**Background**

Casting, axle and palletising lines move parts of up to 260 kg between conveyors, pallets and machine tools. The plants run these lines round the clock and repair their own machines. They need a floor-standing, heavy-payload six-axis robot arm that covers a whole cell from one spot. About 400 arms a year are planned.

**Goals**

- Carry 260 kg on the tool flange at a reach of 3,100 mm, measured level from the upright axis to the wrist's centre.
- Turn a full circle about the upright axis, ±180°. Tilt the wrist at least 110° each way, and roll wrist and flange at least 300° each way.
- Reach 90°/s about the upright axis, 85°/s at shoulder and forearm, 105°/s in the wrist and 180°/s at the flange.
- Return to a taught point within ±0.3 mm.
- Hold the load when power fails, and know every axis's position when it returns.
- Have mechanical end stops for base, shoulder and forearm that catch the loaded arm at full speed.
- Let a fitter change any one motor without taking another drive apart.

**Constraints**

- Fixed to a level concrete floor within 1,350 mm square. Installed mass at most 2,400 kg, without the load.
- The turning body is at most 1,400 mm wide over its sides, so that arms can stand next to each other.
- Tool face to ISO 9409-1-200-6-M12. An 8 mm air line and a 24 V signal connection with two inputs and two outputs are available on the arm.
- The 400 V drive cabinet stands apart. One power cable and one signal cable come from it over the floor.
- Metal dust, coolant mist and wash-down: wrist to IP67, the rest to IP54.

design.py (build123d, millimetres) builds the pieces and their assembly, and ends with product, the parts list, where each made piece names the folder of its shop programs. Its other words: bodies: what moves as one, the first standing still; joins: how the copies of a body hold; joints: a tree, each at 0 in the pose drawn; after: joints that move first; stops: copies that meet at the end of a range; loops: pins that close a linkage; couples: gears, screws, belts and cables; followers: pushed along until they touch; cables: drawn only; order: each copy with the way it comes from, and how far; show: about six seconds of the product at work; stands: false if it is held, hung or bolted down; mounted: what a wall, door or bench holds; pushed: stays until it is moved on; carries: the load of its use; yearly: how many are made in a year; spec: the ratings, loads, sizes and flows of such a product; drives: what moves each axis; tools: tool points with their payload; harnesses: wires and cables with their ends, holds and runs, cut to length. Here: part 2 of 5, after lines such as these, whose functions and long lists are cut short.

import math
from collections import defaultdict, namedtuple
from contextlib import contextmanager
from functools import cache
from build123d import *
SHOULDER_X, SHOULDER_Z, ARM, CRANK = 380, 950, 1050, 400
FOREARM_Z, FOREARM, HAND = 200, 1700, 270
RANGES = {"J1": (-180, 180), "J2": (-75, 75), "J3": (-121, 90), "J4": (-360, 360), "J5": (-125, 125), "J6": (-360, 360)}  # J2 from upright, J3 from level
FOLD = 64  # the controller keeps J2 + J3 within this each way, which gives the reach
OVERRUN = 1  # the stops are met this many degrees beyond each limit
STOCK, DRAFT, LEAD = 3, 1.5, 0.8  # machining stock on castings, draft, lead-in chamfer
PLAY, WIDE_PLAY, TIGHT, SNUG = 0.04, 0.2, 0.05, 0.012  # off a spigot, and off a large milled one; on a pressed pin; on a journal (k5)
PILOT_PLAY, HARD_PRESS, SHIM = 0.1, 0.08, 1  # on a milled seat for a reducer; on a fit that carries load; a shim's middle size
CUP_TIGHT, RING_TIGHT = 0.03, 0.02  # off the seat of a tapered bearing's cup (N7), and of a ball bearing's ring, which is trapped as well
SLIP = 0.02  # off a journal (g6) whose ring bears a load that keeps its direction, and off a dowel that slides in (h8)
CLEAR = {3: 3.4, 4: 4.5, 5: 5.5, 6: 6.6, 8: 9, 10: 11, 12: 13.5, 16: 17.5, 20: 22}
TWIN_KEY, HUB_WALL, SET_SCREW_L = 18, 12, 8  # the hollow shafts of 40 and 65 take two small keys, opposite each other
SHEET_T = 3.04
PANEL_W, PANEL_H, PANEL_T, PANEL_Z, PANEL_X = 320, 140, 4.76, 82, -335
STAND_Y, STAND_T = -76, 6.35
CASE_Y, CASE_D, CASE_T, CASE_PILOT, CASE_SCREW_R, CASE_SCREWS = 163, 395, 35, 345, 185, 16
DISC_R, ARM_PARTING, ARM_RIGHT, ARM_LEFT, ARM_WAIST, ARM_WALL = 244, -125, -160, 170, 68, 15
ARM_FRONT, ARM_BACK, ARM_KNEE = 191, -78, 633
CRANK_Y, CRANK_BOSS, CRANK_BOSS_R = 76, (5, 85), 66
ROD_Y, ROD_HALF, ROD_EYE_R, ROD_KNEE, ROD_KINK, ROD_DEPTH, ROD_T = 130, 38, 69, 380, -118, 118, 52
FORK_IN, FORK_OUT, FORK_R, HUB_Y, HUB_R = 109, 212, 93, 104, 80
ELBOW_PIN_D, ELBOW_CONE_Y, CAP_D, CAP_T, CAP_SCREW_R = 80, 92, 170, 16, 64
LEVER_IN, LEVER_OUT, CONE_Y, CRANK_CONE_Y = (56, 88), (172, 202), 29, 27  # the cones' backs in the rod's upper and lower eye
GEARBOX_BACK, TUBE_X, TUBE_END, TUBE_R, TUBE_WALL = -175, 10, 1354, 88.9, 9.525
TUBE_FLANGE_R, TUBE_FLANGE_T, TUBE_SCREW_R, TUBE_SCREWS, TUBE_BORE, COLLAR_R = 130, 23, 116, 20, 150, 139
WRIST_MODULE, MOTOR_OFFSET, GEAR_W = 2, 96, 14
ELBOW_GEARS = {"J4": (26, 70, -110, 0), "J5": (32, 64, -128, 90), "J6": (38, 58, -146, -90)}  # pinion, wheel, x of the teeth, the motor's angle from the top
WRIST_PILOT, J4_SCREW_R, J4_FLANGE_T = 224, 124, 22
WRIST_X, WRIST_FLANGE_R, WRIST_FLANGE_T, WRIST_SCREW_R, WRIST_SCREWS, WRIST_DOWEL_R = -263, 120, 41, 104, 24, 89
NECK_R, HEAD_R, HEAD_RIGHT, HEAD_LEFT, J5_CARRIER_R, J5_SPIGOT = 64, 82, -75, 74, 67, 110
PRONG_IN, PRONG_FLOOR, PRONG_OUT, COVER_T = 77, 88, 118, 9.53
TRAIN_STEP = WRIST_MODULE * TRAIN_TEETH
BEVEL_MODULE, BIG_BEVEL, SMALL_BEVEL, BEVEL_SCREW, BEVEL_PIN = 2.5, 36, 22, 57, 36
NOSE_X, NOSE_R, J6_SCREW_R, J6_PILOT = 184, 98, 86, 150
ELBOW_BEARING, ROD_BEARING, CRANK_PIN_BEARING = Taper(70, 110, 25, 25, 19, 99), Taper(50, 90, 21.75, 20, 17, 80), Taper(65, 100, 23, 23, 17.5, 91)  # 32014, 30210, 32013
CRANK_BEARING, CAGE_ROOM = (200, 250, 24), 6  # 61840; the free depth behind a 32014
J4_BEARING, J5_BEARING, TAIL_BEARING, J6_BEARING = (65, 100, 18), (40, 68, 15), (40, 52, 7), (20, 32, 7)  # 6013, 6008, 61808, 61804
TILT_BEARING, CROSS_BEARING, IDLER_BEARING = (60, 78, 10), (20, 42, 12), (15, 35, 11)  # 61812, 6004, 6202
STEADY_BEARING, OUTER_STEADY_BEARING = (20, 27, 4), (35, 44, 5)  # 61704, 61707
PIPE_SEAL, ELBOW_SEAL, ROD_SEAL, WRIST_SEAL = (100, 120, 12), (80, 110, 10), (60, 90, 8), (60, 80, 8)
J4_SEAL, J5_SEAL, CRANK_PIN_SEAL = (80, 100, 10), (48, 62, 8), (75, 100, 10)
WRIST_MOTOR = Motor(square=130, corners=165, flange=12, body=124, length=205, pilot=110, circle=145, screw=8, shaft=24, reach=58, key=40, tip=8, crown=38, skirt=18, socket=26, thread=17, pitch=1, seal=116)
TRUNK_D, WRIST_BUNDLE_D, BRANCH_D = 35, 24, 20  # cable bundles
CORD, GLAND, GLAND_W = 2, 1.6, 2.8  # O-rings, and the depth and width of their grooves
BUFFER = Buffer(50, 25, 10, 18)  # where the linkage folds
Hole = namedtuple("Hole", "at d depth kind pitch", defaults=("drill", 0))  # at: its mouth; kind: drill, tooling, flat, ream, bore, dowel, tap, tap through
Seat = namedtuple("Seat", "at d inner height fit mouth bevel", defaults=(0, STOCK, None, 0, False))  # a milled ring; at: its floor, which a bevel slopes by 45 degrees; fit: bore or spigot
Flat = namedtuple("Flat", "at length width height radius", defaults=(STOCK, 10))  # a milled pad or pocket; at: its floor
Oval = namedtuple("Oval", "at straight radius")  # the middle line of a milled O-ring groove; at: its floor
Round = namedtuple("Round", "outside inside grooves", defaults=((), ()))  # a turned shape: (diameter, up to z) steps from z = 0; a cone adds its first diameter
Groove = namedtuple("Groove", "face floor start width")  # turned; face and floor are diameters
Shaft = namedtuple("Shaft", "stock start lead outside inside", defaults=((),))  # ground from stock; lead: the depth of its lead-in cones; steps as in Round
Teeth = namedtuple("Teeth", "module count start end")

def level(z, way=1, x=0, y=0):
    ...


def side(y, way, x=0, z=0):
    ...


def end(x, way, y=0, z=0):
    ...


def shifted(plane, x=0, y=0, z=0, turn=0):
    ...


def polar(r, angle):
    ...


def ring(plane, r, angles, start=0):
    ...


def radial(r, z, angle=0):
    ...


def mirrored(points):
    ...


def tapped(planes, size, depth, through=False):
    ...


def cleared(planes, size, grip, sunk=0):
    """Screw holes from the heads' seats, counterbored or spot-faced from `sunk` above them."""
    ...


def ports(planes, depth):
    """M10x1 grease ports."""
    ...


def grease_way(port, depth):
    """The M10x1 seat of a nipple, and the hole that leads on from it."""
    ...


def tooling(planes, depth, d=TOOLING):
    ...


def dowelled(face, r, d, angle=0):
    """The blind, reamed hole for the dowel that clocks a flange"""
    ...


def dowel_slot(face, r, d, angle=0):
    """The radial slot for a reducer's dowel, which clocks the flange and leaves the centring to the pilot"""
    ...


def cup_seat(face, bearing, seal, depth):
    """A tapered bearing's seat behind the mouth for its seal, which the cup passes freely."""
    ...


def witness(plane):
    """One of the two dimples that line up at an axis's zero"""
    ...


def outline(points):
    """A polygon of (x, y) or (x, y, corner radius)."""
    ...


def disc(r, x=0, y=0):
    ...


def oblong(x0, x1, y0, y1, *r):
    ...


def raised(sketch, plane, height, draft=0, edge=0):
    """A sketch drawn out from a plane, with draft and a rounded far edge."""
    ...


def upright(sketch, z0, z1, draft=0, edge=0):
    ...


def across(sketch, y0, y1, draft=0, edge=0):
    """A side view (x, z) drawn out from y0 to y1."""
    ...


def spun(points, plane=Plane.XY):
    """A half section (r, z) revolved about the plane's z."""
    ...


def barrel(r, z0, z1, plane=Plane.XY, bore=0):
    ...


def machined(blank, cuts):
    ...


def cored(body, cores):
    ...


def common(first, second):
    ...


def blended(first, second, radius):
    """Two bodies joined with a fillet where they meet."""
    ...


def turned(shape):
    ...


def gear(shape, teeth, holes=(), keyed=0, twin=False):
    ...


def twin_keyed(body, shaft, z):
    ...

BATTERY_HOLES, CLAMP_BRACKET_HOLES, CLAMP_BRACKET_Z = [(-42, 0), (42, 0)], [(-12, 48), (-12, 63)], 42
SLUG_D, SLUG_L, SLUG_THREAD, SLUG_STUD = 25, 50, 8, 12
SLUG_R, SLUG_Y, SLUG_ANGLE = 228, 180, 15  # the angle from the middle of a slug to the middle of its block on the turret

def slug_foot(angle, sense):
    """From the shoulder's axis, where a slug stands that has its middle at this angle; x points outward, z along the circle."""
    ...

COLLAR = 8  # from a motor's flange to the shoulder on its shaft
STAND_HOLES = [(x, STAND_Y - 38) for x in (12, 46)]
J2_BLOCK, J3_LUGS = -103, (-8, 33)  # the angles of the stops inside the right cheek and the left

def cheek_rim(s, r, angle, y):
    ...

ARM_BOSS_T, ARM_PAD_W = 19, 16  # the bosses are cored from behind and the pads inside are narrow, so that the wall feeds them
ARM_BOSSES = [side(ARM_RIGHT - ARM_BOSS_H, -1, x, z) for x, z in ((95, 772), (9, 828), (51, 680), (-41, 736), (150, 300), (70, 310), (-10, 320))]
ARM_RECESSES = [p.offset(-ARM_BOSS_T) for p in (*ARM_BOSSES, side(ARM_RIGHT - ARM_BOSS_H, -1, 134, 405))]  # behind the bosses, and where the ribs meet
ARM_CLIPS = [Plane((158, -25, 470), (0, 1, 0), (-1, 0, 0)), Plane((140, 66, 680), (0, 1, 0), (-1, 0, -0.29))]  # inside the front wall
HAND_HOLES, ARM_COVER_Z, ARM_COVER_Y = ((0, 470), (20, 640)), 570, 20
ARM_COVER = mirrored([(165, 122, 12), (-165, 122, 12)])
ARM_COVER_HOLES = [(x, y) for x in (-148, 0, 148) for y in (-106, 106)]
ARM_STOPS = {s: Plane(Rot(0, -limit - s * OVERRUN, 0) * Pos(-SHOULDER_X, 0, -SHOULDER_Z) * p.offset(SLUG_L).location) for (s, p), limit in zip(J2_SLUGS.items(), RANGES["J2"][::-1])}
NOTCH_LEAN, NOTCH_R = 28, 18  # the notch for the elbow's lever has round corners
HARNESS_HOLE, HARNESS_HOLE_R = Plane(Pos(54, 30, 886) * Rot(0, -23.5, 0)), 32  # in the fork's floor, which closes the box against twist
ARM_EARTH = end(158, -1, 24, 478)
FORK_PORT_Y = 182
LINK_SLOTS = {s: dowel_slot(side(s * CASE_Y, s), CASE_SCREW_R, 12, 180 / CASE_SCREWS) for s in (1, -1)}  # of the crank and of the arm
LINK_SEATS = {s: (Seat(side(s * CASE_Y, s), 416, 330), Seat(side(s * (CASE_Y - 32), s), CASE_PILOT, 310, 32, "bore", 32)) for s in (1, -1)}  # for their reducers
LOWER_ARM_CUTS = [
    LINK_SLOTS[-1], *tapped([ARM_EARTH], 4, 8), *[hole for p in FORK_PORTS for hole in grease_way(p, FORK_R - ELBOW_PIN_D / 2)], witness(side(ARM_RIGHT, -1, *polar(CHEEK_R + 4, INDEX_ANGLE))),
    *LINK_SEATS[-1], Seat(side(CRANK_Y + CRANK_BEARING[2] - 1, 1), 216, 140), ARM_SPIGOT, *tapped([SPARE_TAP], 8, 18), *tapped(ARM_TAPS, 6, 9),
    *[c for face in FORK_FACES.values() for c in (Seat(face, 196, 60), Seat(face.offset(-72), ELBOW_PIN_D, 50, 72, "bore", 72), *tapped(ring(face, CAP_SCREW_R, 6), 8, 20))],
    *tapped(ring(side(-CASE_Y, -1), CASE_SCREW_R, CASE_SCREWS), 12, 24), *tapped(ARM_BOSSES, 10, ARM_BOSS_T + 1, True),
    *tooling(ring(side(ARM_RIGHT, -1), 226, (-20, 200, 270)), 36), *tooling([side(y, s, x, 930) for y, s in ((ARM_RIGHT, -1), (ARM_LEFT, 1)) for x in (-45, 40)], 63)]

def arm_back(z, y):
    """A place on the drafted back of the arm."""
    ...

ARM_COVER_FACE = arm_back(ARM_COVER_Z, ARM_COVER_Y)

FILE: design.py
FOLD_Z, FOLD_X = polar(CRANK, 90 - FOLD - OVERRUN)  # where the rod's eyes lie when the linkage is folded either way
FOLD_BUFFERS = [end(BUFFER.height + CRANK_BOSS_R - 0.5 - FOLD_X, -1, 30, FOLD_Z), arm_back(ARM - FOLD_Z, ROD_Y - 12).offset(SHEET_T)]  # for the crank's boss and the rod's upper eye
LOWER_ARM_CUTS += tapped([shifted(ARM_COVER_FACE, *p, 1) for p in ARM_COVER_HOLES], 6, 11.5) + tapped(ARM_CLIPS, 6, 12)
LOWER_ARM_CUTS += tapped(FOLD_BUFFERS[:1], BUFFER.thread, 28, True) + tapped([FOLD_BUFFERS[1].offset(1 - SHEET_T)], BUFFER.thread, ARM_WALL + 2, True)
ARM_COVER_ROUNDS = [*[(*p, CLEAR[6]) for p in ARM_COVER_HOLES], (*tuple(ARM_COVER_FACE.to_local_coords(FOLD_BUFFERS[1].origin))[:2], CLEAR[BUFFER.thread])]


def arm_beam(inset):
    """The arm's box beam, or with an inset the room in it. It narrows on the left to pass the crank."""
    front, back = ARM_FRONT - inset, ARM_BACK + inset
    top = [(back, 826, 24), (99, 896, 24)] if inset else [(back, ARM, 26), (72, ARM, 26)]
    view = outline([*top, (front, ARM_KNEE, 300), (front, -front, front - 4), (back, -front, 26)])
    waist = outline([(-300, ARM_WAIST - inset), (285 + inset / 2, ARM_WAIST - inset, 40), (410 + inset / 2, ARM_LEFT - inset, 40), (1200, ARM_LEFT - inset), (1200, 300), (-300, 300)])
    with BuildPart() as beam:
        add(across(view, ARM_PARTING, ARM_LEFT + 10, DRAFT))
        extrude(end(300, -1) * waist, 600, mode=Mode.SUBTRACT)
        fillet([e for e in beam.edges() if e.bounding_box().min.Y > 0 and e.bounding_box().size.Z + e.bounding_box().size.Y > 1], 10 if inset else 15)
        add(across(view, ARM_PARTING, ARM_RIGHT + inset, DRAFT, 10 if inset else 15))
    return beam.part


def lower_arm_body():
    out, spigot = FORK_OUT + STOCK, CRANK_Y + CRANK_BEARING[2] - 1 + STOCK
    with BuildPart() as body:
        add(arm_beam(0))
        add(spun([(0, -CASE_Y - STOCK), (203, -CASE_Y - STOCK), (205, ARM_RIGHT), (DISC_R - 1, ARM_RIGHT, 4), (DISC_R, ARM_PARTING), (214, ARM_PARTING + 1), (208, -110, 5), (0, -110)], side(0, 1)))
        add(spun([(0, -out), (FORK_R - 3, -out), (FORK_R, ARM_PARTING), (FORK_R - 7, out), (0, out)], side(0, 1, 0, ARM)))
        add(spun([(0, 60), (110, 60), (108, CRANK_Y + STOCK), (104, CRANK_Y + STOCK), (103, spigot), (0, spigot)], side(0, 1)))
        add([raised(disc(17), p.offset(-14), 14, 10, 2) for p in ARM_BOSSES])
        add(raised(disc(BUFFER.d / 2 + 1), FOLD_BUFFERS[0], -20))
        add(across(outline([polar(212, -4), (*polar(262, -3), 6), (*polar(274, 19), 200), (*polar(262, 42), 6), polar(212, 44), (*polar(233, 20), 200)]), ARM_PARTING, -SLUG_Y - 14, DRAFT))  # cam
        add([raised(oblong(-17, 17, *sorted((-15 * s, 50 * s)), 2), p, 64) for s, p in ARM_STOPS.items()])  # its end, and a second lug, meet the J2 slugs
        add(across(outline([(141, 442), (150, 318), (137, 318), (130, 398), (-44, 405), (-44, 418), (129, 411), (128, 442)]), ARM_RIGHT + 2, ARM_RIGHT - 4, 10))  # ribs
        add(spun([(0, -170), (170, -170), (168, 34 - CASE_Y), (0, 34 - CASE_Y)], side(0, 1)), mode=Mode.SUBTRACT)
    return body.part


def lower_arm_cores():
    with BuildPart() as core:
        add(arm_beam(ARM_WALL))
        add(barrel(212, -200, -110, side(0, 1)), mode=Mode.SUBTRACT)
        add(across(outline([(100, -95), (215, -205), (215, -270), (-130, -270), (-130, 235), (-40, 235, 20), (-40, 0)]), -110, ARM_WAIST - ARM_WALL - 4))
        with BuildSketch(side(ARM_WAIST + 10, -1)):
            add(outline([(100, -95), (215, -205), (215, -270), (-130, -270), (-130, -60)]))
            Circle(150, mode=Mode.SUBTRACT)
        extrude(amount=40)
        add(barrel(78, 20, 130, side(0, 1)))
        add(across(oblong(-90, -40, -45, 45), 20, 60))  # the back wall ends bluntly at this opening
        add(across(outline([(-130, 816), (160, 942), (160, 1190), (-130, 1190)]), -FORK_IN, FORK_IN))
        r = ELBOW_PIN_D / 2
        add(spun(mirrored([(0, 250), (r - STOCK, 250), (r - STOCK, 148), (r + 4, 141)]), side(0, 1, 0, ARM)))
        add(raised(oblong(-130, 0, -HOUSING_Y - 4, -52, NOTCH_R), Plane(Pos(0, 0, 876) * Rot(0, NOTCH_LEAN, 0) * level(0, -1).location), 280))  # notch for the elbow's lever at full reach
        add(spun([(0, -36), (HARNESS_HOLE_R, -36), (HARNESS_HOLE_R + 8, -16, 10), (HARNESS_HOLE_R, 0, 20), (HARNESS_HOLE_R + 8, 16), (0, 16)], HARNESS_HOLE))  # way for the harness, with a rounded lip
        add([raised(oblong(-45, 45, -64, 64, 30), end(ARM_BACK - 10, 1, *p), 36) for p in HAND_HOLES])
        add([raised(oblong(-30, 14, -ARM_PAD_W / 2, ARM_PAD_W / 2, 4), p, -45) for p in ARM_CLIPS], mode=Mode.SUBTRACT)
        add(raised(disc(ARM_PAD_W / 2), ARM_EARTH, -30), mode=Mode.SUBTRACT)
        add([spun([(0, -5), (11, -5), (7, 0, 2), (0, 0)], p) for p in ARM_RECESSES])
    return [core.part]


def make_lower_arm():
    return machined(cored(lower_arm_body(), lower_arm_cores()), LOWER_ARM_CUTS)


def make_arm_cover():
    return machined(upright(outline(ARM_COVER), 0, SHEET_T), [Hole(level(SHEET_T, 1, x, y), d, SHEET_T) for x, y, d in ARM_COVER_ROUNDS])


# ---- Crank and rod
CRANK_PIN_D, CRANK_SEAT_L, COLLAR_ROOT = 75, CRANK_BOSS[1] - CRANK_BOSS[0], 3  # the radius on both sides of the pin's collar
ROD_LEG = FOLD + 2 * OVERRUN + math.degrees(math.atan2(ROD_KINK, ROD_KNEE))  # the lean of the rod's lower leg against the crank at full reach
CRANK_FLATS = [(CRANK * math.cos(math.radians(ROD_LEG)) - ROD_DEPTH / 2 - 5, 180 - ROD_LEG), (214, 103)]  # on the rim, where the rod's two legs then lie
CRANK_LUGS = {s: slug_foot(lug - limit - s * (OVERRUN + SLUG_ANGLE), s) for s, lug, limit in zip((1, -1), J3_LUGS, RANGES["J3"][::-1])}
CRANK_SLUGS = [Plane(lug * Pos(0, SLUG_Y - 3, 0) * Rot(-s * DRAFT, 0, 0) * level(0, s).location) for s, lug in CRANK_LUGS.items()]
CRANK_LUG_TOPS = [Plane(lug * side(SLUG_Y + 10, 1, -1, -s * 30).location) for s, lug in CRANK_LUGS.items()]
CRANK_BORE = CRANK_BEARING[2] + 1.5  # the bearing's outer ring floats, as both reducers locate their links
CRANK_MARK = Flat(shifted(shifted(side(CRANK_Y + 2, -1), turn=-38), 228), 48, 6, 2, 2.9)
CRANK_RING_SEAT = Seat(side(CRANK_Y + CRANK_BORE, -1), CRANK_BEARING[1] + PLAY, 208, CRANK_BORE, "bore", CRANK_BORE)
CRANK_TOOLING = (45, 128, 255, 300, 345)
CRANK_CUTS = [
    LINK_SLOTS[1], *tapped(CRANK_SLUGS, SLUG_THREAD, SLUG_STUD + 2), witness(Plane(Pos(-SHOULDER_X, 0, -SHOULDER_Z) * cheek_rim(1, DISC_R - 4, J3_LUGS[0], 148).location)),
    *LINK_SEATS[1], Seat(side(CRANK_BOSS[1] - COLLAR_ROOT - 1, 1, -CRANK), CRANK_PIN_D + 2 * COLLAR_ROOT + 2, 44, COLLAR_ROOT + 1, "bore"),
    Seat(side(CRANK_BOSS[1], 1, -CRANK), 2 * CRANK_BOSS_R + 12, 30), Seat(side(CRANK_BOSS[1] + 1, -1, -CRANK), CRANK_PIN_D, 20, CRANK_SEAT_L + 1, "bore", CRANK_SEAT_L + 1),
    Seat(side(CRANK_BOSS[0], -1, -CRANK), 2 * CRANK_BOSS_R, 40), CRANK_RING_SEAT, CRANK_MARK,
    *[Flat(top, 36, 68, STOCK, 5) for top in CRANK_LUG_TOPS],
    *tapped(ring(side(CASE_Y, 1), CASE_SCREW_R, CASE_SCREWS), 12, 24), *tapped(ring(side(CRANK_Y, -1), 226, [a for a in range(0, 360, 15) if a not in (105, 165, 180, 195, *CRANK_TOOLING)]), 8, 14),  # for the dogs of optional limit switches
    *tooling(ring(side(CASE_Y - 3, 1), 226, [-a for a in CRANK_TOOLING]), CASE_Y - CRANK_Y, 8), *tooling([side(100, 1, -272, 44)], 100 - CRANK_Y, 8)]


def crank_body():
    top, seat = CASE_Y + STOCK, CRANK_Y + CRANK_BORE
    with BuildPart() as body:
        add(spun([(0, seat + 8), (114, seat + 8, 5), (117, seat - STOCK), (121, seat - STOCK), (122, CRANK_Y), (DISC_R + 2, CRANK_Y), (DISC_R + 0.5, 128), (DISC_R - 3, 130), (DISC_R - 4, CASE_Y - 3, 4),
                  (205, CASE_Y - 3), (203, top), (170, top), (168, CASE_Y - 35, 2), (0, CASE_Y - 35)], side(0, 1)))
        lever = outline([(-200, 106), (-282, 57, 30), (-CRANK - 62, 57, 50), (-CRANK - 62, -54, 50), (-200, -112)])  # its top is cut back for the leaning arm
        add(across(lever, CRANK_Y, CRANK_BOSS[1] - 2, DRAFT))
        add(across(outline([(-206, 92, 10), (-322, 42, 24), (-322, -80, 24), (-206, -106, 10)]), CRANK_Y, 124, 4, 5))
        add(across(outline([(-270, 54), (-CRANK, 54), (-CRANK, -58, 10), (-350, -76, 20), (-270, -93)]), CRANK_Y, CRANK_BOSS[1], 4, 3))
        add(across(outline([(-196, -12, 16), (-340, 52, 40), (-CRANK - 30, 52, 40), (-CRANK - 30, -56, 40), (-196, -106, 24)]), CRANK_Y, CRANK_BOSS[0] + 2, 3, 8))  # rib that takes the rod's offset
        add(across(outline([(-216, -26, 14), (-326, 10, 14), (-326, -36, 14), (-216, -72, 14)]), CRANK_BOSS[0], CRANK_Y - 6, 6, 5), mode=Mode.SUBTRACT)  # hollowed to a channel
        foot = (SLUG_Y - 3 - CRANK_Y) * math.tan(math.radians(DRAFT))
        add([across(oblong(-18, 16, *sorted((-s * 62, s * foot)), 5), CRANK_Y, SLUG_Y + 10 + STOCK, DRAFT).moved(lug) for s, lug in CRANK_LUGS.items()])  # for the J3 slugs
        for flat, angle in CRANK_FLATS:
            add(raised(oblong(flat, 420, -280, 280), shifted(side(ROD_Y - ROD_T / 2 - 4, -1), turn=angle), -80, -DRAFT), mode=Mode.SUBTRACT)
        add(spun([(22, CRANK_BOSS[0] - STOCK), (CRANK_BOSS_R - 2, CRANK_BOSS[0] - STOCK, 6), (CRANK_BOSS_R, CRANK_Y), (CRANK_BOSS_R - 1, CRANK_BOSS[1] + STOCK), (21, CRANK_BOSS[1] + STOCK), (20, CRANK_Y)], side(0, 1, -CRANK)))
    return body.part


def crank_cores():
    return [barrel(CRANK_PIN_D / 2 - STOCK, -10, 115, side(0, 1, -CRANK))]


def make_crank():
    return machined(cored(crank_body(), crank_cores()), CRANK_CUTS)


ROD_BOSSES = [(ROD_KINK - 22, ROD_KNEE - 32), (ROD_KINK - 24, ROD_KNEE + 30), (ROD_KINK + 16, ROD_KNEE - 10)]
ROD_EYES = {0: (CRANK_PIN_BEARING, CRANK_PIN_SEAL, CRANK_CONE_Y - CRANK_PIN_BEARING.width), ARM: (ROD_BEARING, ROD_SEAL, CONE_Y - ROD_BEARING.width)}  # with half the land between the cups
ROD_PORTS = [end(-ROD_EYE_R - 1, -1, 0, z) for z in ROD_EYES]  # grease goes in between the two bearings of an eye


def rod_eye_cuts(z, taper, seal, land):
    faces = [side(s * ROD_HALF, s, 0, z) for s in (1, -1)]
    return [*[c for face in faces for c in (Seat(face, 146, 66), *cup_seat(face, taper, seal, ROD_HALF - land))], Seat(side(-land - 0.5, 1, 0, z), taper.shoulder, taper.shoulder - 38, 2 * land + 0.5)]


ROD_CUTS = [
    *[c for z, eye in ROD_EYES.items() for c in rod_eye_cuts(z, *eye)], *[hole for p in ROD_PORTS for hole in grease_way(p, 32)],
    *tooling([side(ROD_T / 2 + 5, 1, *p) for p in ROD_BOSSES], ROD_T + 10), *tooling([side(ROD_T / 2, 1, x, z) for x, z in ((-34, 110), (-26, ARM - 110))], ROD_T)]


def rod_body():
    h, face = ROD_DEPTH / 2, ROD_HALF + STOCK
    view = outline([(h, 12, 14), (ROD_KINK + h, ROD_KNEE + 5, 120), (h - 10, ARM - 8, 14), (-h - 6, ARM + 8, 14), (ROD_KINK - h - 4, ROD_KNEE - 5, 240), (-h, -18, 14)])
    with BuildPart() as body:
        for s in (1, -1):
            add(across(view, 0, s * ROD_T / 2, 2, 9))
            add([raised(disc(16), side(s * (ROD_T / 2 - 3), s, *p), 8, 10, 2) for p in ROD_BOSSES])
        add([spun([(0, -face), (ROD_EYE_R - 1.5, -face), (ROD_EYE_R, 0), (ROD_EYE_R - 1.5, face), (0, face)], side(0, 1, 0, z)) for z in ROD_EYES])
        add([raised(disc(9), p.offset(-5), 5, 10) for p in ROD_PORTS])
    return body.part


def rod_cores():
    return [barrel(taper.shoulder / 2 - STOCK, -70, 70, side(0, 1, 0, z)) for z, (taper, *_) in ROD_EYES.items()]


def make_rod():
    return machined(cored(rod_body(), rod_cores()), ROD_CUTS)


# ---- Pivot pins and their caps. A shim at each pin's end is picked to preload the tapered bearings
ELBOW_PIN_L, PIN_PORT = FORK_OUT - SHIM - ELBOW_CONE_Y + ELBOW_BEARING.cone, FORK_OUT - SHIM - FORK_PORT_Y
PIN_GROOVE = Groove(ELBOW_PIN_D, ELBOW_PIN_D - 4, PIN_PORT - 4, 8)  # grease goes round it, through the pin, and back out through the rollers
ELBOW_PIN = Round([(ELBOW_PIN_D + SNUG, ELBOW_PIN_L - ELBOW_BEARING.cone), (ELBOW_BEARING.bore - SLIP, ELBOW_PIN_L)], grooves=[PIN_GROOVE])  # snug in the fork, where the cap's screws draw it in; it slides into its cone, greased, and its shoulder preloads it
ELBOW_PIN_CUTS = [*tapped([level(0, -1)], 8, 16), Hole(level(ELBOW_PIN_L), 12, ELBOW_PIN_L - PIN_PORT), Hole(radial(PIN_GROOVE.floor / 2, PIN_PORT + 1), 5, PIN_GROOVE.floor / 2)]
ELBOW_CAP = Round([(CAP_D, CAP_T)])
CAP_SCREWS = [*ring(level(CAP_T - 9), CAP_SCREW_R, 6), level(CAP_T - 9)]
ELBOW_CAP_CUTS = cleared(CAP_SCREWS, 8, CAP_T - 9, 9)
CRANK_PIN_Y, PIN_ROOT = CRANK_BOSS[0] + 1, 1.4  # it ends short of the boss, so that its cap draws the collar tight; the radius under the bearing's corner
CRANK_PIN_L, PIN_COLLAR_D, CRANK_CAP_R, ROD_CAP_R = ROD_Y + CRANK_CONE_Y - SHIM - CRANK_PIN_Y, 98, 20, 14
# At J3's peak, with the linkage folded, the rod's 100 kN bend the pin by 120 MPa
CRANK_PIN = Round([(CRANK_PIN_D + HARD_PRESS, CRANK_BOSS[1] - CRANK_PIN_Y), (PIN_COLLAR_D, CRANK_BOSS[1] + 6 - CRANK_PIN_Y), (CRANK_PIN_SEAL[0], ROD_Y - CRANK_CONE_Y - CRANK_PIN_Y), (CRANK_PIN_BEARING.bore + SNUG, CRANK_PIN_L)])
CRANK_PIN_ROOTS = [(min(d, next_d) / 2, z, r) for (d, z), (next_d, _), r in zip(CRANK_PIN.outside, CRANK_PIN.outside[1:], (COLLAR_ROOT, COLLAR_ROOT, PIN_ROOT))]
CRANK_PIN_CUTS = tapped(ring(level(CRANK_PIN_L), ROD_CAP_R, 3), 8, 18) + tapped(ring(level(0, -1), CRANK_CAP_R, 3), 12, 24)
CRANK_CAP = Round([(PIN_COLLAR_D, 20)])
CRANK_CAP_SCREWS = ring(level(9), CRANK_CAP_R, 3)
CRANK_CAP_CUTS = cleared(CRANK_CAP_SCREWS, 12, 9, 11)
ROD_CAP = Round([(CRANK_PIN_SEAL[0], 13), (116, 23)])
ROD_CAP_SCREWS = ring(level(14), ROD_CAP_R, 3)
ROD_CAP_CUTS = cleared(ROD_CAP_SCREWS, 8, 14, 9)
PIN_HEAD, SLEEVE_FLOOR = 5, 18
PIN_SLEEVE_Y = LEVER_IN[0] - PIN_HEAD - 1  # its head stays clear of the lever, so the screw clamps the bearings only
LEVER_PIN_L = LEVER_OUT[1] + PIN_HEAD - PIN_SLEEVE_Y - SLEEVE_FLOOR - SHIM
LEVER_PIN = Round([(68, PIN_HEAD), (ROD_SEAL[0] - PLAY, LEVER_OUT[1] + PIN_HEAD - ROD_Y - CONE_Y), (ROD_BEARING[0] + SNUG, LEVER_PIN_L)], [(34, 3), (0, LEVER_PIN_L)])
KEEPER_X, KEEPER_Z, KEEPER_W, KEEPER_T, KEEPER_HOLES = 22 - CRANK, 42, 22, 4.76, [(-22, 0), (22, 0)]
PIN_KEEPER = mirrored([(36, KEEPER_W / 2, 6), (-36, KEEPER_W / 2, 6)])

KEEPER_FLAT = Flat(radial(KEEPER_Z - KEEPER_W / 2 - 0.2, PIN_HEAD / 2), 14, 50, 4, 6)
LEVER_PIN_CUTS = [KEEPER_FLAT, *tapped([level(LEVER_PIN_L)], 16, 26)]
PIN_SLEEVE_L = ROD_Y - CONE_Y - PIN_SLEEVE_Y
PIN_SLEEVE = Round([(68, PIN_HEAD), (ROD_SEAL[0] - PLAY, PIN_SLEEVE_L)], [(CLEAR[16], SLEEVE_FLOOR), (ROD_BEARING[0] + PLAY, PIN_SLEEVE_L)])


def make_elbow_pin():
    return machined(turned(ELBOW_PIN), ELBOW_PIN_CUTS)


def make_elbow_cap():
    return machined(turned(ELBOW_CAP), ELBOW_CAP_CUTS)


def make_crank_pin():
    with BuildPart() as pin:
        add(turned(CRANK_PIN))
        for r, z, radius in CRANK_PIN_ROOTS:
            fillet(pin.edges().filter_by(GeomType.CIRCLE).sort_by_distance((r, 0, z))[0], radius)
    return machined(pin.part, CRANK_PIN_CUTS)


def make_crank_cap():
    return machined(turned(CRANK_CAP), CRANK_CAP_CUTS)


def make_rod_cap():
    return machined(turned(ROD_CAP), ROD_CAP_CUTS)


def make_lever_pin():
    return machined(turned(LEVER_PIN), LEVER_PIN_CUTS)


def make_pin_sleeve():
    return turned(PIN_SLEEVE)


def make_pin_keeper():
    return machined(upright(outline(PIN_KEEPER), 0, KEEPER_T), cleared([level(KEEPER_T, 1, *p) for p in KEEPER_HOLES], 8, KEEPER_T))


# ---- Elbow housing
GEARBOX_FACE, TUBE_FACE = end(GEARBOX_BACK, -1, 0, FOREARM_Z), end(TUBE_X, 1, 0, FOREARM_Z)
WRIST_MOTOR_FACES = {axis: shifted(GEARBOX_FACE, *polar(MOTOR_OFFSET, g[3]), turn=135 if g[3] > 0 else -45) for axis, g in ELBOW_GEARS.items()}
ELBOW_SEAT = HUB_Y - ELBOW_CONE_Y + ELBOW_BEARING[2]
HOUSING_Y, OUTLET_Y, BRACKET_HOLES = 100, 94, [(-150, 10), (-150, 52), (-116, 31)]
OUTLET_SEAT = Flat(side(-OUTLET_Y, -1, -142, 32.5), 92, 83, HOUSING_Y - OUTLET_Y)  # sunk, so that the bracket's screws pass the arm's fork by 7 mm
CAGE_Y = HUB_Y - ELBOW_SEAT - CAGE_ROOM
GEARBOX_PORTS = [Plane(TUBE_FACE.location * radial(TUBE_FLANGE_R + 1, -48, a).location) for a in (-50, -95, 95)]
FLANK_TAPS = [side(HOUSING_Y, 1, x, 84) for x in (-105, -55)]
KEEPER_SEATS = [side(LEVER_OUT[1], 1, KEEPER_X + x, KEEPER_Z) for x, _ in KEEPER_HOLES]
LEVER_CLIP = shifted(side(LEVER_IN[0] + 2, -1, -275, 20), turn=-100)
HOUSING_DOWEL = dowelled(TUBE_FACE, TUBE_SCREW_R, 8)
ELBOW_HOUSING_CUTS = [
    *[c for s in (1, -1) for c in (Seat(side(s * HUB_Y, s), 164, 84), *cup_seat(side(s * HUB_Y, s), ELBOW_BEARING, ELBOW_SEAL, ELBOW_SEAT), Seat(side(s * CAGE_Y, s), ELBOW_BEARING.shoulder, 60, CAGE_ROOM))], OUTLET_SEAT,
    Flat(side(LEVER_OUT[1], 1, 50 - CRANK), 230, 164), Seat(side(LEVER_OUT[0] - 1, 1, -CRANK), ROD_SEAL[0], 20, 31, "bore", 31),
    Seat(side(LEVER_IN[0], -1, -CRANK), 84, 40), Seat(side(LEVER_IN[1] + 1, -1, -CRANK), ROD_SEAL[0], 20, 33, "bore", 33),
    Seat(TUBE_FACE, 268, 140), Seat(TUBE_FACE.offset(-GLAND), TUBE_BORE + 21, 130, GLAND, "bore"), Seat(TUBE_FACE.offset(-TUBE_X), TUBE_BORE + 14, 120, TUBE_X, "bore", TUBE_X - GLAND),
    *[c for face in WRIST_MOTOR_FACES.values() for c in (Flat(face, 140, 140, STOCK, 26), Seat(face.offset(-6), WRIST_MOTOR.pilot, 70, 6, "bore", 6), *tapped(ring(face, WRIST_MOTOR.circle / 2, 4, 45), 8, 15))],
    *tapped(ring(TUBE_FACE, TUBE_SCREW_R, TUBE_SCREWS, 9), 12, 25), HOUSING_DOWEL, *ports(GEARBOX_PORTS, 24), *tapped([LEVER_CLIP], 6, 12),
    *tapped([side(-OUTLET_Y, -1, *p) for p in BRACKET_HOLES], 8, 16, True), *tapped(FLANK_TAPS, 10, 12), *tapped(KEEPER_SEATS, 8, 16)]


def pinion_room(axis):
    return max(ELBOW_GEARS[axis][2] + GEAR_W + 24 - GEARBOX_BACK, 91)


def elbow_housing_body():
    back, axis = GEARBOX_BACK - STOCK, end(0, 1, 0, FOREARM_Z)
    with BuildPart() as body:
        add(spun([(0, back + 6), (TUBE_FLANGE_R - 2, back + 6), (TUBE_FLANGE_R - 2, -26), (TUBE_FLANGE_R, -22), (TUBE_FLANGE_R, TUBE_X + STOCK), (0, TUBE_X + STOCK)], axis))
        plate = outline([(196, 0, 26), (0, 196, 26), (-92, 104, 26), (-92, -104, 26), (0, -196, 26)])
        add(raised(plate, axis.offset(back + 4), 22, 0, 5))
        for name, face in WRIST_MOTOR_FACES.items():  # motor pads, and swellings over the pinions
            add(raised(oblong(-69, 69, -69, 69, 27), face.offset(-2), 2 + STOCK))
            add(spun([(0, -10), (64, -10), (48, -pinion_room(name) - 12, 26), (0, -pinion_room(name) - 12)], face))
        flank = outline([(4, 150), (4, -62), (GEARBOX_BACK + 4, -62, 20), (GEARBOX_BACK + 4, 150)])
        add([across(flank, 0, s * HOUSING_Y, 0, 8) for s in (1, -1)])
        add(barrel(HUB_R, -HUB_Y - STOCK, HUB_Y + STOCK, side(0, 1)))
        add(across(outline([(-160, -61), (-160, 100), (-CRANK - 62, 62, 56), (-CRANK - 62, -61, 56), (-360, -61, 40), (-310, -52, 40)]), LEVER_IN[1], LEVER_IN[0] + 2, 0, 5))
        add(across(outline([(-240, 22, 10), (-285, 76, 16), (-CRANK - 58, 58, 50), (-CRANK - 58, -82, 50)]), LEVER_OUT[1] + STOCK, LEVER_OUT[0], 0, 5))
        add(across(outline([(-160, -59), (-160, 99), (-324, 78, 6), (-324, -49, 6)]), LEVER_IN[1] - 8, HOUSING_Y - 1, 0, 5))  # the web is thicker ahead of the rod's eye
        chords = upright(outline([(-326, 64), (-326, 192), (-270, 192, 20), (-140, HOUSING_Y + 4, 60), (-112, HOUSING_Y - 2), (-112, 64)]), -30, 136)
        top_chord = [(-100, 46), (-100, 72), (-152, 94, 24), (-152, 136), (-174, 136), (-174, 99, 14), (-330, 70), (-330, 46)]  # it runs up into the motors' plate with a radius on each side
        for view in (top_chord, [(-100, 42), (-100, 47), (-150, 47), (-165, 24, 8), (-330, 16), (-330, 12), (-246, -16, 20), (-165, 14, 20)]):
            add(common(chords, across(outline(view), 0, 220)))  # a top chord and a rib, with a pocket between them, carry the outer cheek
        add(upright(outline([(-326, 70), (-205, -6, 60), (-170, -56), (-160, -56), (-160, 70)]), 64, 92, 0, 5))  # gusset to the gearbox's back wall
        add(across(outline([(-327, 11, 6), (-327, 68, 6), (-286, 71, 10), (-250, 25, 8), (-286, 3, 8)]), LEVER_IN[1] - 8, LEVER_OUT[0] + 8))
        add(across(outline([(-332, 20), (-286, -12), (-332, -12)]), HOUSING_Y - 1, LEVER_OUT[0]), mode=Mode.SUBTRACT)  # room for the rod's shank when the arm is folded
        add(barrel(38, -8, STOCK, side(LEVER_IN[0], -1, -CRANK)))
        add([raised(disc(11), p.offset(-6), 6, 10, 1) for p in GEARBOX_PORTS])
        add(barrel(TUBE_FLANGE_R + 6, TUBE_X + STOCK, 100, axis), mode=Mode.SUBTRACT)
    return body.part


def elbow_housing_cores():
    with BuildPart() as room:
        add(spun([(0, -164), (27, -164, 4), (30, -152), (108, -152, 8), (108, -26, 8), (TUBE_BORE / 2, -22), (TUBE_BORE / 2, 50), (0, 50)], end(0, 1, 0, FOREARM_Z)))
        add([spun([(0, 40), (50, 40), (50, -26), (37, -pinion_room(name), 14), (0, -pinion_room(name))], face) for name, face in WRIST_MOTOR_FACES.items()])
    with BuildPart() as channel:  # the harness crosses the elbow's axis between the two bearings
        add(across(outline([(-200, -90), (-72, -90), (-72, 50, 30), (-40, 72), (-200, 72)]), 16 - OUTLET_Y, LEVER_IN[0] + 2))
        add(across(outline([(-200, -90), (100, -90), (100, 40), (10, 50, 40), (-40, 72), (-200, 72)]), -LEVER_IN[0] - 2, LEVER_IN[0] + 2))
        add([raised(disc(64), side(s * (CAGE_Y - 1), -s), 9, 30, 3) for s in (1, -1)], mode=Mode.SUBTRACT)  # the floors of their pockets
    return [room.part, channel.part, *[barrel(ELBOW_BEARING.shoulder / 2 - STOCK, CAGE_Y - 1, 135, side(0, s)) for s in (1, -1)], barrel(27, 25, 235, side(0, 1, -CRANK))]


def make_elbow_housing():
    return machined(cored(elbow_housing_body(), elbow_housing_cores()), ELBOW_HOUSING_CUTS)


# ---- Bent brackets: a plate in the xy plane, with one flange bent up along y at x = 0
Bracket = namedtuple("Bracket", "thick plate span flange holes flange_holes cuts")
STAND_CLIPS = [shifted(level(0, -1, 306, -46), turn=90), shifted(level(0, -1, 366, -122), turn=180), shifted(level(STAND_T, 1, 170, -26), turn=90)]  # trunk, wrist bundle, J3 branch
CABLE_STAND = Bracket(STAND_T, [(306, 2, 12), (310, 84, 8), (346, 120, 8), (398, 120, 8), (434, 84, 8), (434, 32, 8), (398, -4, 8), (350, -10, 12), (350, -70, 20), (400, -106, 10), (400, -138, 10), (340, -138, 20), (240, -60, 40)],
                      (-60, 2), 56, [(372, 58, 72)], [(-x, STAND_Y - y, CLEAR[8]) for x, y in STAND_HOLES], tapped(STAND_CLIPS, 6, STAND_T, True))
BASE_CLIP = shifted(level(PANEL_T, 1, 207, TRUNK_D / 2 + 11), turn=90)  # it comes out of the base with the panel
CLAMP_BRACKET = Bracket(PANEL_T, [(60, 73, 40), (220, 40, 6), (220, -2, 6), (192, -2, 6), (170, 22, 20)], (22, 73), 42, [], [(y, PANEL_Z + x - CLAMP_BRACKET_Z, CLEAR[6]) for x, y in CLAMP_BRACKET_HOLES],
                        tapped([BASE_CLIP], 6, PANEL_T, True))
OUTLET_X, TIE_Y = -420, 20
OUTLET_BRACKET = Bracket(SHEET_T, [(88, 58, 10), (196, 5, 10), (320, 5, 10), (320, -70, 10), (215, -70, 10), (190, -108, 10)], (-108, 58), 96,  # cut away below for the arm at full reach
                         [*[(x - OUTLET_X, -z, CLEAR[8]) for x, z in BRACKET_HOLES], (60, -96, 10)], [(-40, 45, 16.4), (30, 45, 16.4), (-99, TIE_Y, 8)], [])


def bracket(b):
    t, (y0, y1) = b.thick, b.span
    bend = 2.5 * t  # outside radius
    with BuildPart() as part:
        extrude(outline([(bend, y0), (bend, y1), *b.plate]), t)
        with BuildSketch(side(y1, -1)):
            with Locations((bend, bend)):
                Circle(bend)
                Circle(bend - t, mode=Mode.SUBTRACT)
            Rectangle(bend, bend, align=Align.MIN, mode=Mode.INTERSECT)
            add(oblong(0, t, bend, b.flange))
        extrude(amount=y1 - y0)
        add([barrel(d / 2, 0, t, level(0, 1, x, y)) for x, y, d in b.holes], mode=Mode.SUBTRACT)
        add([barrel(d / 2, 0, t, end(0, 1, y, z)) for y, z, d in b.flange_holes], mode=Mode.SUBTRACT)
    return machined(part.part, b.cuts)


def make_cable_stand():
    return bracket(CABLE_STAND)


def make_clamp_bracket():
    return bracket(CLAMP_BRACKET)


def make_outlet_bracket():
    return bracket(OUTLET_BRACKET)


# ---- Forearm, along z from its rear face, with x up
# One casting would be too long for lathe and mill, so two machined ends are welded to a tube, and their pilots are then ground in line
TUBE_L = TUBE_END - TUBE_X
# Each girth seam is a single-bevel butt weld through the whole wall: 45 degrees on the cast end, a root gap, and the end's spigot as backing.
# The weldment is stress-relieved at 600 C; only then are its faces, pilots and seal bore brought to size, and its bolt holes drilled.
TUBE_ENDS, TUBE_SOCKET, TUBE_SPIGOT, ROOT_GAP, WELD_STOCK = (112, 1115), 159.4, 46, 6, 2
TUBE_SEAMS = (TUBE_ENDS[0] - ROOT_GAP, TUBE_ENDS[1] + ROOT_GAP)
WELD_ROOTS = [level(TUBE_SEAMS[0]), level(TUBE_SEAMS[1], -1)]
TUBE_BOLTS = ring(level(TUBE_FLANGE_T), TUBE_SCREW_R, TUBE_SCREWS, 9)
TUBE_BOSSES = [radial(TUBE_R, z) for z in (170, 340, 1000)]
FOREARM_BOSS = Round([(15.9, 9), (32, 18, 36)])
FOREARM_BOSS_CUTS = tapped([level(18)], 8, 11)
FOREARM_TUBE_CUTS = [Hole(p, 16, TUBE_WALL + 1) for p in TUBE_BOSSES]
TUBE_PORTS = [radial(98, TUBE_L - 172, a) for a in (90, 180)]
COLLAR_PORT = radial(COLLAR_R, TUBE_L - 31, -90)
BULKHEAD, BULKHEAD_T = TUBE_L - 188, 14  # its seal keeps the grease at the J4 reducer


def tube_spigot(face):
    return [Seat(face.offset(TUBE_SPIGOT), 170, 130), Seat(face, 2 * TUBE_R + 6, TUBE_SOCKET + TIGHT, TUBE_SPIGOT, "spigot", TUBE_SPIGOT, bevel=True)]


FLANGE_SEATS = (Seat(level(0, -1), 266, 130), Seat(level(20, -1), TUBE_BORE, 110, 20, "bore", 20))
COLLAR_SEATS = (Seat(level(TUBE_L), 286, 200), Seat(level(TUBE_L - 30), WRIST_PILOT, 184, 30, "bore", 30), Seat(level(BULKHEAD + 4, -1), J4_SEAL[1], 60, BULKHEAD_T + 4, "bore"))
FOREARM_FLANGE_CUTS = [*FLANGE_SEATS, *tube_spigot(WELD_ROOTS[0]), Seat(level(TUBE_FLANGE_T), 266, 206), dowelled(level(0, -1), TUBE_SCREW_R, 8), *cleared(TUBE_BOLTS, 12, TUBE_FLANGE_T)]
FOREARM_COLLAR_CUTS = [
    *COLLAR_SEATS, *tube_spigot(WELD_ROOTS[1]),
    dowel_slot(level(TUBE_L), J4_SCREW_R, 8), *tapped(ring(level(TUBE_L), J4_SCREW_R, 12, 15), 10, 21), *ports(TUBE_PORTS, 19), *ports([COLLAR_PORT], 28)]


def forearm_flange_body():
    shoulder, seam, tip, spigot = TUBE_FLANGE_T + STOCK, TUBE_SEAMS[0], TUBE_SEAMS[0] + TUBE_SPIGOT + STOCK, TUBE_SOCKET / 2 + STOCK
    return spun([(0, -STOCK), (TUBE_FLANGE_R, -STOCK), (TUBE_FLANGE_R, shoulder), (100, shoulder, 2.5), (100, 72, 10), (TUBE_R, 86, 20), (TUBE_R, seam), (spigot, seam), (spigot, tip), (0, tip)])


def forearm_flange_cores():
    return [barrel(TUBE_BORE / 2 - STOCK, -40, TUBE_SEAMS[0] + TUBE_SPIGOT + 40)]


def forearm_collar_body():
    face, seam, tip, spigot = TUBE_L + STOCK, TUBE_SEAMS[1], TUBE_SEAMS[1] - TUBE_SPIGOT - STOCK, TUBE_SOCKET / 2 + STOCK
    with BuildPart() as body:
        add(spun([(0, tip), (spigot, tip), (spigot, seam), (TUBE_R, seam), (TUBE_R, TUBE_L - 200, 40), (95, TUBE_L - 186, 20), (95, TUBE_L - 138, 30), (COLLAR_R, TUBE_L - 48, 30), (COLLAR_R, face), (0, face)]))
        add([raised(disc(12), p.offset(-6), 6, 10, 1) for p in TUBE_PORTS])
    return body.part


def forearm_collar_cores():
    r, room, (rear, front, seal) = 80, WRIST_PILOT / 2 + 5, [d / 2 - STOCK for d in (TUBE_BORE, WRIST_PILOT, J4_SEAL[1])]
    bulkhead = [(rear, BULKHEAD - BULKHEAD_T, 5), (seal, BULKHEAD - BULKHEAD_T), (seal, BULKHEAD - 5), (seal + 5, BULKHEAD + 3), (r, BULKHEAD + 3, 5)]  # the cone leads the seal in
    return [spun([(0, TUBE_SEAMS[1] - TUBE_SPIGOT - 40), (rear, TUBE_SEAMS[1] - TUBE_SPIGOT - 40), *bulkhead, (r, TUBE_L - 136, 30), (room, TUBE_L - 62, 20), (room, TUBE_L - 29), (front, TUBE_L - 21), (front, TUBE_L + 40), (0, TUBE_L + 40)])]


def make_forearm_flange():
    return machined(cored(forearm_flange_body(), forearm_flange_cores()), FOREARM_FLANGE_CUTS)


def make_forearm_collar():
    return machined(cored(forearm_collar_body(), forearm_collar_cores()), FOREARM_COLLAR_CUTS)


TUBE_SOCKETS = [(TUBE_ENDS[0], TUBE_SEAMS[0] + TUBE_SPIGOT + 2), (TUBE_SEAMS[1] - TUBE_SPIGOT - 2, TUBE_ENDS[1])]


def make_forearm_tube():
    return machined(cored(barrel(TUBE_R, *TUBE_ENDS, bore=TUBE_R - TUBE_WALL), [barrel(TUBE_SOCKET / 2, *span) for span in TUBE_SOCKETS]), FOREARM_TUBE_CUTS)


def girth_weld():
    """The filler metal in one seam, dressed flush."""
    root = (TUBE_SOCKET + TIGHT) / 2
    return spun([(root, 0), (TUBE_R, root - TUBE_R), (TUBE_R, ROOT_GAP), (root, ROOT_GAP)])


def make_forearm_boss():
    return machined(turned(FOREARM_BOSS), FOREARM_BOSS_CUTS)


# ---- Nested drive shafts and their gears
# J4 and J5 are tubes, each pressed into a turned tail and nose; J6 is a ground bar. Sealed bearings at STEADY_X let each steady the next.
STEADY_X, FLOAT, STUB_L = (470, 1040), 0.6, 40  # the rear bearings of the two tubes float in their seats
SLEEVE_X, SLEEVE_L, SLEEVE_D, SLEEVE_SPIGOT, SLEEVE_COLLAR, SLEEVE_SCREW_R = WRIST_X - 5, 198, 112, 80, 27, 48
MITRE_BACK = -SLEEVE_X - SLEEVE_L - SHIM  # a big mitre gear's hub ends on a shim
NECK_SLEEVE = Round([(SLEEVE_SPIGOT - PLAY, 5), (SLEEVE_D - PILOT_PLAY, SLEEVE_COLLAR), (82, SLEEVE_L)], [(J5_BEARING[1], J5_BEARING[2]), (60.3, SLEEVE_L - J5_BEARING[2]), (J5_BEARING[1], SLEEVE_L)])
SLEEVE_SCREWS = ring(level(SLEEVE_COLLAR), SLEEVE_SCREW_R, 6)
NECK_SLEEVE_CUTS = cleared(SLEEVE_SCREWS, 6, SLEEVE_COLLAR - 5)
Line = namedtuple("Line", "journal start end rear front hub")  # start, end and the wheel's hub from the elbow; lengths of the journals
J4_LINE = Line(J4_BEARING[0], -99, TUBE_END - 33, 99 + J4_BEARING[2], 25, -92)
J5_LINE = Line(J5_BEARING[0], -131, FOREARM - 44, 39, -44 - SLEEVE_X, -125)
J6_LINE = Line(J6_BEARING[0], -160, FOREARM - 22, 36, 29, -160)
HUB_L, WHEEL_PIN = 24, 7

BEARING_PLATE = Round([(TUBE_BORE + 14 - WIDE_PLAY / 2, TUBE_X), (TUBE_BORE - PLAY, 26)], [(J4_BEARING[1], J4_BEARING[2] + FLOAT), (91, 26)])
J4_BORE, J4_STUB, J4_SHOULDER, J4_NOSE_L = TAIL_BEARING[1], 60, 73.025, 187
J4_SPACER = Round([(J4_SHOULDER, -J4_LINE.hub - HUB_L)], [(J4_LINE.journal + 0.3, -J4_LINE.hub - HUB_L)])
J4_TAIL = Round([(J4_LINE.journal + SNUG, J4_LINE.rear), (J4_SHOULDER, J4_LINE.rear + STUB_L)], [(J4_BORE, J4_LINE.rear), (J4_STUB, J4_LINE.rear + STUB_L)],
                [Groove(J4_LINE.journal, 62, J4_LINE.hub - J4_LINE.start - 2.65, 2.65)])  # DIN 471
J4_NOSE = Round([(J4_SEAL[0], 8, 74), (J4_SEAL[0], 48), (73, J4_NOSE_L - J4_LINE.front), (J4_LINE.journal + SNUG, J4_NOSE_L)], [(J4_STUB, STUB_L), (J4_BORE, J4_NOSE_L)])  # with the seal's track and its lead-in
J4_TAIL_KEYS, J4_NOSE_KEYS = (J4_LINE.journal, J4_LINE.hub - J4_LINE.start + HUB_L / 2), (J4_LINE.journal, J4_NOSE_L - J4_LINE.front / 2)

J5_BORE, J5_STUB, J5_SHOULDER, J5_NOSE_L = 28.575, 34.5, 44.45, STUB_L + J5_LINE.front
J5_TAIL = Round([(J5_LINE.journal + SNUG, J5_LINE.rear), (J5_SHOULDER, J5_LINE.rear + STUB_L)], [J6_BEARING[1:], (J5_BORE, J5_LINE.rear), (J5_STUB, J5_LINE.rear + STUB_L)],
                [Groove(J5_LINE.journal, 37.5, J5_LINE.hub - J5_LINE.start - 1.85, 1.85)])  # DIN 471
J5_NOSE = Round([(J5_SEAL[0], STUB_L - 4), (45, STUB_L, J5_SEAL[0]), (J5_LINE.journal + SNUG, J5_NOSE_L)], [(J5_STUB, STUB_L), (J5_BORE, J5_NOSE_L - J6_BEARING[2]), (J6_BEARING[1], J5_NOSE_L)])
J5_TAIL_KEYS, J5_NOSE_KEYS = (J5_LINE.journal, J5_LINE.hub - J5_LINE.start + HUB_L / 2), (J5_LINE.journal, J5_NOSE_L + FOREARM - BEVEL_SCREW - J5_LINE.end)

STEADY_GLANDS = [Groove(51.8, 49, z, 2.65) for z in (7, 14)]  # two O-rings hold the bearing's housing in the J4 tube's drawn bore
OUTER_STEADY_RING = Round([(STEADY_GLANDS[0].face, 20)], [(OUTER_STEADY_BEARING[1] - RING_TIGHT, OUTER_STEADY_BEARING[2]), (41, 20)], STEADY_GLANDS)


def ground_ends(ends, middle, length):
    return [(ends, STUB_L + 5), (middle, length - STUB_L - 5), (ends, length)]


J4_TUBE_L, J5_TUBE_L = (line.end - nose + STUB_L - line.start - line.rear for line, nose in ((J4_LINE, J4_NOSE_L), (J5_LINE, J5_NOSE_L)))
J4_TUBE = Shaft(60.325, J4_LINE.start + J4_LINE.rear, 0.3, ground_ends(J4_STUB + HARD_PRESS, 60.325, J4_TUBE_L), [(52.125, J4_TUBE_L)])
J5_TUBE = Shaft(34.925, J5_LINE.start + J5_LINE.rear, 0.3, ground_ends(J5_STUB + HARD_PRESS, 34.925, J5_TUBE_L),
                ground_ends(STEADY_BEARING[1] + 0.2, STEADY_BEARING[1], J5_TUBE_L))  # honed cylinder tube, eased where its ends are pressed in
J6_BAR_L, J6_SEATS = J6_LINE.end - J6_LINE.start, [x - J6_LINE.start for x in STEADY_X]
J6_SEAT, J6_EASED = J6_LINE.journal + SNUG, J6_LINE.journal - 0.1  # the bar needs no shoulders: its two pinned gears and their shims close on the end bearings
J6_BAR = Shaft(20.637, J6_LINE.start, 0.18, [(J6_SEAT, J6_LINE.rear + 2), (J6_EASED, J6_SEATS[0] - 10), (J6_SEAT, J6_SEATS[0]), (20.637, J6_SEATS[1]), (J6_SEAT, J6_SEATS[1] + 10),
                                             (J6_EASED, J6_BAR_L - J6_LINE.front - 2), (J6_SEAT, J6_BAR_L)])
J6_SHAFT_CUTS = [Hole(radial(J6_BAR.stock / 2, z), 6, J6_BAR.stock) for z in (WHEEL_PIN, FOREARM - BEVEL_PIN - J6_LINE.start)]


def shaft_faces(s, steps, way):
    """The (r, z) line of each step, outside (way 1) or inside (-1)."""
    lines = [[(d / 2, z0), (d / 2, z1)] for (d, z1), (_, z0) in zip(steps, [(0, 0), *steps])]
    if way > 0 or len(lines) > 1:
        r, z = lines[-1][1]
        lines[0][:1], lines[-1][-1:] = [(r - way * s.lead, 0), (r, 2 * LEAD)], [(r, z - 2 * LEAD), (r - way * s.lead, z)]
    return lines


def drive_shaft(s):
    return spun(sum(shaft_faces(s, s.outside, 1), []) + sum(shaft_faces(s, s.inside or [(0, s.outside[-1][1])], -1), [])[::-1])


def wheel_sizes(axis):
    """Shape and teeth, and where its rear face lies. The wheels nest, so that each pinion sits close to its motor."""
    _, count, x, _ = ELBOW_GEARS[axis]
    line, tip = {"J4": J4_LINE, "J5": J5_LINE, "J6": J6_LINE}[axis], WRIST_MODULE * (count + 2)
    bore, hub, dish = line.journal, line.journal + 2 * HUB_WALL, line.hub - x
    if axis == "J6":
        return Round([(hub, -dish), (tip, GEAR_W - dish)], [(bore, GEAR_W - dish)]), Teeth(WRIST_MODULE, count, -dish, GEAR_W - dish), line.hub
    if axis == "J5":  # with a nose for the tail bearing's inner ring
        shape = Round([(tip, GEAR_W), (hub, dish + HUB_L), (bore + 4, J4_LINE.start - x)], [(60, dish), (bore, J4_LINE.start - x)])
    else:
        shape = Round([(tip, GEAR_W), (120, dish + 10), (hub, dish + HUB_L)], [(100, dish), (bore, dish + HUB_L)])
    return shape, Teeth(WRIST_MODULE, count, 0, GEAR_W), x


J6_WHEEL_CUTS = [Hole(radial(J6_LINE.journal / 2 + HUB_WALL, WHEEL_PIN), 6, J6_LINE.journal + 2 * HUB_WALL)]


def pinion_sizes(axis):
    count, _, x, _ = ELBOW_GEARS[axis]
    start, least = x - 1 - GEARBOX_BACK - COLLAR, WRIST_MOTOR.reach - COLLAR + 1
    top = start + GEAR_W + 2
    outside = [(40, start), (WRIST_MODULE * (count + 2), top), *([(40, least)] if least > top else [])]
    return Round(outside, [(WRIST_MOTOR.shaft, outside[-1][1])]), Teeth(WRIST_MODULE, count, start, top)


def make_bearing_plate():
    return turned(BEARING_PLATE)


def make_neck_sleeve():
    return machined(turned(NECK_SLEEVE), NECK_SLEEVE_CUTS)


def make_outer_steady_ring():
    return turned(OUTER_STEADY_RING)


def make_j4_spacer():
    return turned(J4_SPACER)


def make_j4_shaft():
    return drive_shaft(J4_TUBE)


def make_j4_tail():
    return twin_keyed(turned(J4_TAIL), *J4_TAIL_KEYS)


def make_j4_nose():
    return twin_keyed(turned(J4_NOSE), *J4_NOSE_KEYS)


def make_j4_wheel():
    return gear(*wheel_sizes("J4")[:2], keyed=J4_LINE.journal, twin=True)


def make_j4_pinion():
    return gear(*pinion_sizes("J4"), keyed=WRIST_MOTOR.shaft)


def make_j5_shaft():
    return drive_shaft(J5_TUBE)


def make_j5_tail():
    return twin_keyed(turned(J5_TAIL), *J5_TAIL_KEYS)


def make_j5_nose():
    return twin_keyed(turned(J5_NOSE), *J5_NOSE_KEYS)


def make_j5_wheel():
    return gear(*wheel_sizes("J5")[:2], keyed=J5_LINE.journal, twin=True)


def make_j5_pinion():
    return gear(*pinion_sizes("J5"), keyed=WRIST_MOTOR.shaft)


def make_j6_shaft():
    return machined(drive_shaft(J6_BAR), J6_SHAFT_CUTS)


def make_j6_wheel():
    return gear(*wheel_sizes("J6")[:2], J6_WHEEL_CUTS)


def make_j6_pinion():
    return gear(*pinion_sizes("J6"), keyed=WRIST_MOTOR.shaft)


# ---- Wrist body
WRIST_BOLTS = ring(end(WRIST_X + WRIST_FLANGE_T, 1), WRIST_SCREW_R, WRIST_SCREWS)
J5_ANGLES = list(range(-140, 141, 20))  # none over the neck
WRIST_BOLT_FACE = Seat(end(WRIST_X + WRIST_FLANGE_T, 1), 2 * WRIST_FLANGE_R + 4, 190)
HEAD_DOWEL = dowelled(side(HEAD_RIGHT, -1), J5_CARRIER_R, 8, 180)
WRIST_RIM = [Plane(end(WRIST_X, 1).location * radial(WRIST_FLANGE_R, 21, a).location) for a in range(0, 360, 90)]
WRIST_BODY_CUTS = [
    HEAD_DOWEL, dowelled(end(WRIST_X, -1), WRIST_DOWEL_R, 8), *[Hole(p, 6, 4) for p in WRIST_RIM], witness(level(WRIST_FLANGE_R, 1, WRIST_X + 6)), witness(level(HEAD_R, 1, 0, HEAD_LEFT - 12)),
    WRIST_BOLT_FACE, Seat(end(WRIST_X, -1), 248, 90), Seat(end(WRIST_X + 30, -1), SLEEVE_D, 72, 30, "bore", 30),
    Seat(side(HEAD_RIGHT, -1), 172, 90), Seat(side(HEAD_RIGHT + 5, -1), J5_SPIGOT + PILOT_PLAY, 70, 5, "bore", 5),
    Seat(side(HEAD_LEFT, 1), 112, 60), Seat(side(HEAD_LEFT - WRIST_SEAL[2], 1), WRIST_SEAL[1], 40, WRIST_SEAL[2], "bore", WRIST_SEAL[2]),
    Seat(side(HEAD_LEFT - WRIST_SEAL[2] - TILT_BEARING[2], 1), TILT_BEARING[1] - RING_TIGHT, 38, TILT_BEARING[2], "bore"),
    *cleared(WRIST_BOLTS, 8, WRIST_FLANGE_T), *tapped(ring(side(HEAD_RIGHT, -1), J5_CARRIER_R, J5_ANGLES), 10, 29)]

def wrist_body_body():
    seat = WRIST_X + WRIST_FLANGE_T
    neck = spun([(0, WRIST_X - STOCK), (WRIST_FLANGE_R, WRIST_X - STOCK), (WRIST_FLANGE_R, seat + 2, 5), (92, seat + STOCK, 4), (NECK_R, -172, 40), (NECK_R - 5, 0), (0, 0)], end(0, 1))
    head = spun([(0, HEAD_RIGHT - STOCK), (HEAD_R, HEAD_RIGHT - STOCK), (HEAD_R, HEAD_LEFT - 3, 4), (54, HEAD_LEFT - 3), (52, HEAD_LEFT + STOCK), (0, HEAD_LEFT + STOCK)], side(0, 1))
    return blended(neck, head, 5)


def wrist_body_cores():
    with BuildPart() as room:
        add(barrel(50, WRIST_X - 50, 0, end(0, 1)))
        add(spun([(0, -120), (52, -120), (52, 51), (35, 51), (35, 120), (0, 120)], side(0, 1)))
    return [room.part]


def make_wrist_body():
    return machined(cored(wrist_body_body(), wrist_body_cores()), WRIST_BODY_CUTS)


# ---- Tilting housing: a ring for the J5 reducer on the right, the J6 gear train on the left
CROSS_X = (0, 2 * TRAIN_STEP)
COVER_HOLES = [(x, s * z) for x, z in ((-62, 24), (-30, 56), (45, 64), (110, 64), (166, 52)) for s in (1, -1)]
CARTRIDGE_SCREW_R, CARTRIDGE_FLANGE, IDLER_SEAT = 36, 6, 24
COVER_GROOVE = Oval(side(PRONG_OUT - GLAND, 1, TRAIN_STEP), 2 * TRAIN_STEP, 47.5)
NOSE_PORT = level(-NOSE_R - 1, -1, 168)
